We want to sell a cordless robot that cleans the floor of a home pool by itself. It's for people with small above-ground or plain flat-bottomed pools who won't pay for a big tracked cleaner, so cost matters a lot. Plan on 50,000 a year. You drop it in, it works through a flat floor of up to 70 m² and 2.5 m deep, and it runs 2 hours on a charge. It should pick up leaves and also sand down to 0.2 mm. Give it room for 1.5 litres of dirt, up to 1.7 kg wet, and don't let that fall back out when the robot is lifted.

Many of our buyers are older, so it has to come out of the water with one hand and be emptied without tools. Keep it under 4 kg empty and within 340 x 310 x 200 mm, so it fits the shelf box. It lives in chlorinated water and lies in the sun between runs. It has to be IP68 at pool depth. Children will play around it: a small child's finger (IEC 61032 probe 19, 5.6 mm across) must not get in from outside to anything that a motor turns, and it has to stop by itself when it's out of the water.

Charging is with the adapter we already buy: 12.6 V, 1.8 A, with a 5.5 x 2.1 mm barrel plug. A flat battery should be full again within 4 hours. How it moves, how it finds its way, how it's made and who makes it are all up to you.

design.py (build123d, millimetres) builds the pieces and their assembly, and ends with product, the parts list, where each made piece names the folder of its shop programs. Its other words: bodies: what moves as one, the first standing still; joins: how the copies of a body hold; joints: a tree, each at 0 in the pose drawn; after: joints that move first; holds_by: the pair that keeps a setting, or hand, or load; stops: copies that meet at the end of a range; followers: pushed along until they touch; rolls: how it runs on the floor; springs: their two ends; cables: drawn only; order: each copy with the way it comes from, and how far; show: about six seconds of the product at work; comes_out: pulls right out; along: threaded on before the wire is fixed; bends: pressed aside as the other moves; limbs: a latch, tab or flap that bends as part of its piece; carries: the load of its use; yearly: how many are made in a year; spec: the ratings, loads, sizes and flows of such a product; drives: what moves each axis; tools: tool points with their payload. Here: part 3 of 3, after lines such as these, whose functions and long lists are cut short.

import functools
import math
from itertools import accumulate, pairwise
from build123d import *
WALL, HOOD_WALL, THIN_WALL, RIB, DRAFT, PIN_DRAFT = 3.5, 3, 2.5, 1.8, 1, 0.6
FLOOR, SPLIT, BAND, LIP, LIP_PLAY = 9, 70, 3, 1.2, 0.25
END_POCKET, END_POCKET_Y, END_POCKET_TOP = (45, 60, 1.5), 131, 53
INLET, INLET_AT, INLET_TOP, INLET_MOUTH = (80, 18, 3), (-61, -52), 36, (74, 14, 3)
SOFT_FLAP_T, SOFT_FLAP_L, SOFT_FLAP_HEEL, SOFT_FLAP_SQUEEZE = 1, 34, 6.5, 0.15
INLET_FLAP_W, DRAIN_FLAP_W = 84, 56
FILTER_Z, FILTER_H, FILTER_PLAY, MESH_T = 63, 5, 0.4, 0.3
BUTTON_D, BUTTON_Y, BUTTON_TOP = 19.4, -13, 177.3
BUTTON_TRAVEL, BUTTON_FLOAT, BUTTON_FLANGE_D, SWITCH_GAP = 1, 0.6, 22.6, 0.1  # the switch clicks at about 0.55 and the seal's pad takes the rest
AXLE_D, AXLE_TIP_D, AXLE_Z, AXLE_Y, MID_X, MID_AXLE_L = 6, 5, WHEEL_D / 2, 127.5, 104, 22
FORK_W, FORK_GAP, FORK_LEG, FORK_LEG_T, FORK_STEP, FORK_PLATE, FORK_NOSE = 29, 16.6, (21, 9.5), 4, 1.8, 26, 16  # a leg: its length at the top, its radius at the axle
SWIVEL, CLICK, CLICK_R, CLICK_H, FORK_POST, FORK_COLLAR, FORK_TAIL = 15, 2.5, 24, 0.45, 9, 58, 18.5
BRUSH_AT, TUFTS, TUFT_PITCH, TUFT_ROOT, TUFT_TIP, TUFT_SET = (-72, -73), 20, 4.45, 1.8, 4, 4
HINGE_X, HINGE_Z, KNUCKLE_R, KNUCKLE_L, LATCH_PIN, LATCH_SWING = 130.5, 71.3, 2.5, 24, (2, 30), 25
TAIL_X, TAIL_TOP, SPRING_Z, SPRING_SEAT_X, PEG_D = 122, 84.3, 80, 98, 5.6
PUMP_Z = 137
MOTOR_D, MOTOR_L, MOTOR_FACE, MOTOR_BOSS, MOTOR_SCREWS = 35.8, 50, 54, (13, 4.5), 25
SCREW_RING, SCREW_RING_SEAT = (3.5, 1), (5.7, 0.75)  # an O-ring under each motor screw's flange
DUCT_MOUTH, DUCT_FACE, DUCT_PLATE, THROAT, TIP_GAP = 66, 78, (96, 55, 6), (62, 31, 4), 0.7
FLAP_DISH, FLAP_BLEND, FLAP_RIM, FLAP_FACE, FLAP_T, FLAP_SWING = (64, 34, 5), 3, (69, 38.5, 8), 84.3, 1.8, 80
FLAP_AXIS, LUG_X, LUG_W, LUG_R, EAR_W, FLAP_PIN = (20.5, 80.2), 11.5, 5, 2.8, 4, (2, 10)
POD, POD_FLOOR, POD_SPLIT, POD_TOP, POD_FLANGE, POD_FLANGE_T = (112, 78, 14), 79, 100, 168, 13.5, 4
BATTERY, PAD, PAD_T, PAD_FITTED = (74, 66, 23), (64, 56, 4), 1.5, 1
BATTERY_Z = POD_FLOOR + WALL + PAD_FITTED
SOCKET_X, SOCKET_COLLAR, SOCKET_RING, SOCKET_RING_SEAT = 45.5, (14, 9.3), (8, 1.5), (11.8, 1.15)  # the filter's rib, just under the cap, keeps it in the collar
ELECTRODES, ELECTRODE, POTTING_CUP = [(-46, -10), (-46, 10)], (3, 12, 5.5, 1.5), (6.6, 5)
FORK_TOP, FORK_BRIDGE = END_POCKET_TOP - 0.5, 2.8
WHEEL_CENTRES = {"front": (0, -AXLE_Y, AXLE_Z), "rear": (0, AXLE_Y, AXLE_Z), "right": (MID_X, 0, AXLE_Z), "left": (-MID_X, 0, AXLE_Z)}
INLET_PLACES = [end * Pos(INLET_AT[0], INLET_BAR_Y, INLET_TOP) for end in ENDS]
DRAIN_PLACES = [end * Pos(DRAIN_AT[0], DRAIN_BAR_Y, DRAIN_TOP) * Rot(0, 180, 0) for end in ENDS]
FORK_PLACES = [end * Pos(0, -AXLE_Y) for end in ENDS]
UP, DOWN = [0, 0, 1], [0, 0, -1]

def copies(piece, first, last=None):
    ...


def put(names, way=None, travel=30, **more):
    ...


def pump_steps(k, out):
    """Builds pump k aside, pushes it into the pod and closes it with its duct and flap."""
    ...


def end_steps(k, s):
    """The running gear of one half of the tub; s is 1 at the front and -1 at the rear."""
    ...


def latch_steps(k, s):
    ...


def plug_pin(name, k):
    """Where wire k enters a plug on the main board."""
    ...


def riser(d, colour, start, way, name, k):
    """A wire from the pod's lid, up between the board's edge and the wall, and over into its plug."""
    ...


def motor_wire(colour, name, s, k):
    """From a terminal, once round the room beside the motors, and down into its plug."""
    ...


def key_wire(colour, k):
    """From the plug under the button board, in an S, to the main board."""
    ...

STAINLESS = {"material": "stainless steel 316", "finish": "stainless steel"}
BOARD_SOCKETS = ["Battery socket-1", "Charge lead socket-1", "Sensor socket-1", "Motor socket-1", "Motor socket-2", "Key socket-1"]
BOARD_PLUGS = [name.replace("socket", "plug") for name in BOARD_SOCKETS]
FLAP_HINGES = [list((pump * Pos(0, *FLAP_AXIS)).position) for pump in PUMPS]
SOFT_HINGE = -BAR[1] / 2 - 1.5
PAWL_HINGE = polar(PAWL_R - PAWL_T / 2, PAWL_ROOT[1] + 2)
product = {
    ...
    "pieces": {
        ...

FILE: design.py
        "Motor screw": {"bought": "flanged button head screw ISO 7380-2 M3 x 6, with nylon locking patch", **STAINLESS, "grams": 0.6,
                        "threads": [{"male": True, "d": 3, "pitch": 0.5, "from": [0, 0, 0], "to": [0, 0, -6]}]},
        "Propeller nut": {"bought": "ISO10511 M3", **STAINLESS}, "Screw ring": {"bought": "ORING {}x{}".format(*SCREW_RING), "material": "rubber EPDM"},
        "Fork washer": {"bought": "large washer ISO 7093 M4", **STAINLESS, "grams": 0.8},
        "Mid axle": {"bought": f"ISO2338 {AXLE_D}x{MID_AXLE_L}", **STAINLESS},
        # The grooved half of each pin bites into its seat; the pins are drawn without their ridges
        "Latch pin": {"bought": "half-length grooved pin ISO 8745 {} x {}".format(*LATCH_PIN), **STAINLESS, "grams": 0.75},
        "Flap pin": {"bought": "half-length grooved pin ISO 8745 {} x {}".format(*FLAP_PIN), **STAINLESS, "grams": 0.25},
    },
    "bodies": {
        "tub": ["Tub-1"],
        "filter": ["Filter frame-1", "Filter mesh-1"],
        "top": [f"{piece}-1" for piece in ("Deck", "Hood", "Panel", "Lens", "Front nozzle", "Rear nozzle", "Pod body", "Pod lid", "Pod gasket", "Button seal", "Button board", "Tact switch",
                                           "Charge socket", "Socket ring", "Socket nut", "Charge cap", "Battery", "Battery cover", "Main board")]
               + [name for piece in ("Latch bracket", "Latch pin", "Latch spring", "Duct", "Motor", "Motor cap", "Shaft seal", "O-ring", "Electrode", "Potting", "Battery pad") for name in copies(piece, 1, 2)]
               + BOARD_SOCKETS + BOARD_PLUGS + ["Key socket-2", "Key plug-2"] + copies("Screw ring", 1, 4) + copies("Motor screw", 1, 4)
               + copies("Short screw", 21, 26) + copies("Long screw", 1, 18) + copies("Shell screw", 1, 10) + copies("Small screw", 1, 5),
        "button": ["Button-1"],
        "right latch": ["Latch-1"], "left latch": ["Latch-2"],
        **{f"{name} wheel": [f"Wheel-{k}"] for k, name in enumerate(WHEEL_CENTRES, 1)},
        **{body: names for k, end in ((1, "front"), (2, "rear")) for body, names in (
            (f"{end} fork", [f"Fork-{k}", f"Snap axle-{k}", f"Fork washer-{k}", f"Fork screw-{k}"]),
            (f"{end} rotor", [f"Motor shaft-{k}", f"Propeller-{k}", f"Propeller nut-{k}"]),
            (f"{end} flap", [f"Outlet flap-{k}", *copies("Flap pin", 2 * k - 1, 2 * k)]))},
    },
    "joins": [
        ["Filter frame-1", "Filter mesh-1", "overmould"], ["Panel-1", "Hood-1", "glue"], ["Lens-1", "Pod body-1", "weld"], ["Front nozzle-1", "Hood-1", "snap"],
        ["Battery pad-1", "Pod lid-1", "glue"], ["Battery pad-2", "Battery cover-1", "glue"],
        ["Charge cap-1", "Pod lid-1", "press"], ["Tact switch-1", "Button board-1", "solder"], ["Key socket-2", "Button board-1", "solder"],
        *[[socket, "Main board-1", "solder"] for socket in BOARD_SOCKETS],
        *[[plug, plug.replace("plug", "socket"), "press"] for plug in [*BOARD_PLUGS, "Key plug-2"]],  # each plug clicks into its header's lock
        *[[f"Tuft-{k + 1}", f"Brush back-{k // TUFTS + 1}", "press"] for k in range(2 * TUFTS)],  # a wire staple anchors each tuft
        *[[f"Flap pin-{k + 1}", f"Outlet flap-{k // 2 + 1}", "press"] for k in range(4)],
        *[join for k in (1, 2) for join in ([f"Snap axle-{k}", f"Fork-{k}", "snap"], [f"Latch pin-{k}", f"Latch bracket-{k}", "press"],
                                            [f"Shaft seal-{k}", f"Motor cap-{k}", "press"], [f"Ballast cover-{k}", "Tub-1", "weld"],
                                            [f"Electrode-{k}", "Pod lid-1", "glue"], [f"Potting-{k}", "Pod lid-1", "glue"], [f"Potting-{k}", f"Electrode-{k}", "glue"])],
    ],
    "joints": [
        # Top and filter are lifted right off by hand and fall back by their weight; their ranges end where they are clear
        {"name": "lift", "type": "slide", "on": "tub", "moves": "top", "at": [0, 0, SPLIT], "axis": UP, "range": [0, 90], "comes_out": True, "holds_by": "hand",
         "after": {"right latch": LATCH_SWING, "left latch": LATCH_SWING}},
        {"name": "filter", "type": "slide", "on": "tub", "moves": "filter", "at": [0, 0, FILTER_Z], "axis": UP, "range": [0, 40], "comes_out": True, "holds_by": "hand",
         "after": {"lift": 90}},
        {"name": "button", "type": "slide", "on": "top", "moves": "button", "at": [0, BUTTON_Y, BUTTON_TOP], "axis": DOWN, "range": [-BUTTON_FLOAT, BUTTON_TRAVEL],
         "holds_by": ["Button seal-1", "Button-1"]},
        *[{"name": f"{side} latch", "type": "hinge", "on": "top", "moves": f"{side} latch", "at": [s * HINGE_X, 0, HINGE_Z], "axis": [0, -s, 0], "range": [0, LATCH_SWING]}
          for side, s in (("right", 1), ("left", -1))],
        *[joint for k, end, s in ((0, "front", -1), (1, "rear", 1)) for joint in (
            {"name": f"{end} pump", "type": "hinge", "on": "top", "moves": f"{end} rotor", "at": [0, s * MOTOR_FACE, PUMP_Z], "axis": [0, -s, 0]},
            {"name": f"{end} flap", "type": "hinge", "on": "top", "moves": f"{end} flap", "at": FLAP_HINGES[k], "axis": [s, 0, 0], "range": [0, FLAP_SWING], "holds_by": "load"},
            {"name": f"{end} swivel", "type": "hinge", "on": "tub", "moves": f"{end} fork", "at": [0, s * AXLE_Y, END_POCKET_TOP], "axis": UP, "range": [-SWIVEL, SWIVEL],
             "holds_by": [f"{end} pawl", "Tub-1"]})],
        *[{"name": f"{name} wheel", "type": "hinge", "on": "tub" if centre[0] else f"{name} fork", "moves": f"{name} wheel", "at": list(centre), "axis": [1, 0, 0]}
          for name, centre in WHEEL_CENTRES.items()],
    ],
    "limbs": [{"name": f"{end} {use}", "of": f"{piece}-{k}", "box": [[-INLET_FLAP_W, -SOFT_FLAP_L, -1], [INLET_FLAP_W, SOFT_HINGE, SOFT_FLAP_T + 1]],
               "at": list((place * Pos(0, SOFT_HINGE, SOFT_FLAP_T / 2)).position), "axis": list((place * Pos(-1, 0)).position - place.position), "range": [0, swing]}
              for use, piece, places, swing in (("inlet", "Inlet flap", INLET_PLACES, 70), ("drain", "Drain flap", DRAIN_PLACES, 30))
              for k, end, place in zip((1, 2), ("front", "rear"), places)]
             + [{"name": f"{end} pawl", "of": f"Fork-{k}", "box": [[PAWL_HINGE[0], FORK_TAIL + 0.5, FORK_TOP - FORK_BRIDGE - 1], [FORK_PLATE / 2, CLICK_R + 1, FORK_TOP + 1]],
                 "at": list((place * Pos(*PAWL_HINGE, FORK_TOP - FORK_BRIDGE / 2)).position), "axis": DOWN, "range": [0, 3]}
                for k, end, place in zip((1, 2), ("front", "rear"), FORK_PLACES)],
    "followers": [{"joint": f"{end} pawl", "between": [f"{end} pawl", "Tub-1"], "toward": -1} for end in ("front", "rear")],
    "stops": [
        {"joint": "lift", "at": 0, "between": ["Deck-1", "Tub-1"]}, {"joint": "filter", "at": 0, "between": ["Filter frame-1", "Tub-1"]},
        {"joint": "button", "at": -BUTTON_FLOAT, "between": ["Button-1", "Hood-1"]}, {"joint": "button", "at": BUTTON_TRAVEL, "between": ["Button-1", "Pod body-1"]},
        *[stop for k, side, end in ((1, "right", "front"), (2, "left", "rear")) for stop in (
            {"joint": f"{side} latch", "at": 0, "between": [f"Latch-{k}", "Deck-1"]},
            {"joint": f"{side} latch", "at": LATCH_SWING, "between": [f"Latch-{k}", f"Latch bracket-{k}"]},
            {"joint": f"{end} flap", "at": 0, "between": [f"Outlet flap-{k}", f"Duct-{k}"]},
            *({"joint": f"{end} swivel", "at": angle, "between": [f"Fork-{k}", "Tub-1"]} for angle in (-SWIVEL, SWIVEL)))],
    ],
    "springs": [{"copy": f"Latch spring-{k}", "from": ["top", [s * SPRING_SEAT_X, 0, SPRING_Z]], "to": [f"{side} latch", [s * TAIL_X, 0, SPRING_Z]]}
                for k, side, s in ((1, "right", 1), (2, "left", -1))],
    "bends": [["Button seal-1", "Button-1"]],
    "rolls": {"along": [0, 1, 0], "wheels": [[f"{name} wheel", f"Wheel-{k}"] for k, name in enumerate(WHEEL_CENTRES, 1)]},
    # 23 mN m per A, less 0.3 A idle. The propeller and its seal take about 0.03 N m and give 95 L/min and 2.2 N of thrust.
    "drives": [{"joint": f"{end} pump", "by": [f"Motor-{k}", f"Motor shaft-{k}"], "rated": 0.038, "peak": 0.14, "speed": 21600} for k, end in ((1, "front"), (2, "rear"))],
    "tools": [{"on": "Tub-1", "at": [0, 0, FLOOR + WALL], "payload_kg": 1.7}],

    # Supply: the 3S pack gives 11.1 V (9 to 12.6), up to 2 A running and 7 A at a stall, through three 20 AWG wires (plus, thermistor, minus), a VH plug and a 4 A slow fuse.
    # 3.3 V, 30 mA: a regulator on the main board, for the controller, the accelerometer that feels the wall, the lamps and the water sensor.
    # Charge: 12.6 V, 1.8 A from the socket under the pod, by an XH plug, a MOSFET switch and a Schottky diode; the pack fills to 12.4 V. A bleed resistor keeps the socket dead.
    # The controller closes that switch only while the adapter gives under 13 V and the pack is at 0 to 45 C. 1 kilohm across it wakes a flat pack, and a clamp guards the regulator.
    # Each motor: a low-side MOSFET with freewheel diode and shunt, two 20 AWG wires and a VH plug. One runs at a time. There are no brakes or encoders.
    # Water electrodes: two 26 AWG wires with crimped sleeves, and a PH plug to an analogue input. Button and lamps: five 26 AWG wires with PH plugs.
    # The motors' and the button's wires lie in a loop, so that the body can be held tilted beside the lid to plug them; they fold away inside the lid's fence.
    # The button, dry electrodes, overcurrent or a flat pack turn both MOSFETs off.
    # A run ends at a wall: after 2 hours, or with about two minutes left in the pack, the pump runs on until the accelerometer feels the next stop.
    "cables": [
        *[riser(1.6, colour, [BATTERY[0] / 2, plug_pin("battery", k)[1], BATTERY_Z + 14], [1, 0, 0], "battery", k) for k, colour in enumerate(("black", "white", "red"))],
        *[riser(1.4, colour, [SOCKET_X, plug_pin("charge", k)[1], POD_FLOOR + 13], UP, "charge", k) for k, colour in enumerate(("black", "red"))],
        *[riser(1, "yellow", [x, y, POD_FLOOR + ELECTRODE[1]], UP, "electrodes", k) for k, (x, y) in enumerate(ELECTRODES)],
        *[motor_wire(colour, name, s, k) for name, s in (("front motor", 1), ("rear motor", -1)) for k, colour in enumerate(("black", "red"))],
        *[key_wire(colour, k) for k, colour in enumerate(("red", "black", "white", "blue", "orange"))],
    ],
    "order": [
        put("Tub-1"), put(copies("Ballast", 1, 2), UP, 70), put(copies("Ballast cover", 1, 2), UP, 60),
        put(copies("Drain mesh", 1, 2), UP, 60), put(copies("Drain frame", 1, 2), UP, 60),
        put(copies("Inlet flap", 1, 2), UP, 45), put(copies("Flap bar", 1, 2), UP, 45), put(copies("Short screw", 1, 8), UP, 65),
        put(copies("Drain flap", 1, 2), DOWN), put(copies("Flap bar", 3, 4), DOWN), *end_steps(1, 1), *end_steps(2, -1), put(copies("Short screw", 9, 20), DOWN),
        {"group": "filter", "steps": [put("Filter mesh-1"), put("Filter frame-1", UP, 10)]},  # they leave the mould as one
        put("@filter", UP),
        {"group": "top", "steps": [
            put("Deck-1"), *latch_steps(1, 1), *latch_steps(2, -1), put(copies("Short screw", 21, 24), DOWN),
            {"group": "pod", "steps": [
                put("Pod body-1"), put("Lens-1", UP), put("Button seal-1", DOWN, 70),
                {"group": "keys", "steps": [put("Button board-1"), put("Tact switch-1", UP, 10), put("Key socket-2", DOWN, 10), put("Key plug-2", DOWN, 15)]},
                put("@keys", DOWN, 70), put(copies("Small screw", 1, 4), DOWN, 70), *pump_steps(1, [0, -1, 0]), *pump_steps(2, [0, 1, 0]),
                {"group": "lid", "steps": [
                    put("Pod lid-1"), put(copies("Electrode", 1, 2), DOWN), put(copies("Potting", 1, 2), in_place="poured"),
                    put("Socket ring-1", DOWN), put("Charge socket-1", DOWN), put("Socket nut-1", UP), put("Charge cap-1", DOWN), put("Small screw-5", DOWN),
                    put("Battery pad-1", UP), put("Battery-1", UP), put("Battery pad-2", UP), put("Battery cover-1", UP),
                    {"group": "board", "steps": [put("Main board-1"), put(BOARD_SOCKETS, UP, 15)]},
                    put("@board", UP), put(copies("Long screw", 5, 8), UP), put(BOARD_PLUGS[:3], UP), put("Pod gasket-1", UP, 40),
                    put(BOARD_PLUGS[3:], UP)]},  # the body's leads: the lid lies in a nest, one hand holds the body over its edge and the other plugs them
                put("@lid", DOWN, 40), put(copies("Long screw", 9, 18), DOWN, 40)]},
            put("@pod", path=[[0, 0, -0.5], [0, -6, 0], [0, 0, -110]]), put(copies("Shell screw", 1, 4), DOWN, 45),
            put("Rear nozzle-1", path=[[0, 10, 0], [0, 0, 65]]), put(copies("Short screw", 25, 26), [0, 1, 0], 85), put("Button-1", UP),
            put("Hood-1", UP, 80), put(copies("Shell screw", 5, 10), DOWN, 125), put("Front nozzle-1", [0, -1, 0], 75), put("Panel-1", UP)]},
        put("@top", UP, 40),
    ],
    "show": [
        {"move": {"button": BUTTON_TRAVEL}, "seconds": 0.2},
        {"move": {"button": 0}, "light": True, "seconds": 0.2},
        {"move": {"rear pump": 720, "rear flap": 75, "front inlet": 60, "rear inlet": 60}, "seconds": 0.4},
        {"move": {"rear pump": 3600, "roll": -300}, "seconds": 1.2, "steady": True},
        {"move": {"rear flap": 0, "front pump": 720, "front flap": 75}, "seconds": 0.4},
        {"move": {"front pump": 3600, "roll": 0}, "seconds": 1.2, "steady": True},
        {"move": {"front flap": 0, "front inlet": 0, "rear inlet": 0, "front drain": 25, "rear drain": 25}, "seconds": 0.3},
        {"move": {"front drain": 0, "rear drain": 0, "front swivel": SWIVEL, "rear swivel": -SWIVEL}, "seconds": 0.4},
        {"move": {"front swivel": 0, "rear swivel": -CLICK, "right latch": LATCH_SWING, "left latch": LATCH_SWING}, "seconds": 0.4},
        {"move": {"lift": 90}, "seconds": 0.9},
        {"move": {"filter": 40}, "seconds": 0.5},
    ],
    "carries": [{"on": ["Tub-1"], "newtons": 25}],
    "spec": {
        "size": [274, 302, 178],  # 181 high with the bristles hanging free
        "grams": 3400, "volts": 11.1, "watts": 22, "ip": 68, "run_hours": 2,
        "flows": [flow for end, s in (("front", 1), ("rear", -1)) for flow in (
            {"of": "water", "bar": 0.02, "in": [s * INLET_AT[0], s * INLET_AT[1], FLOOR + 2], "out": [0, 0, FILTER_Z - 10],
             "open": {f"{end} inlet": 70}, "bore": 8},
            {"of": "water", "bar": 0.02, "in": [0, -s * DUCT_MOUTH, FILTER_Z + 15], "out": [0, -s * (FLAP_FACE + 3), PUMP_Z - 10],
             "open": {f"{end} flap": FLAP_SWING}, "bore": 8})],
    },
}
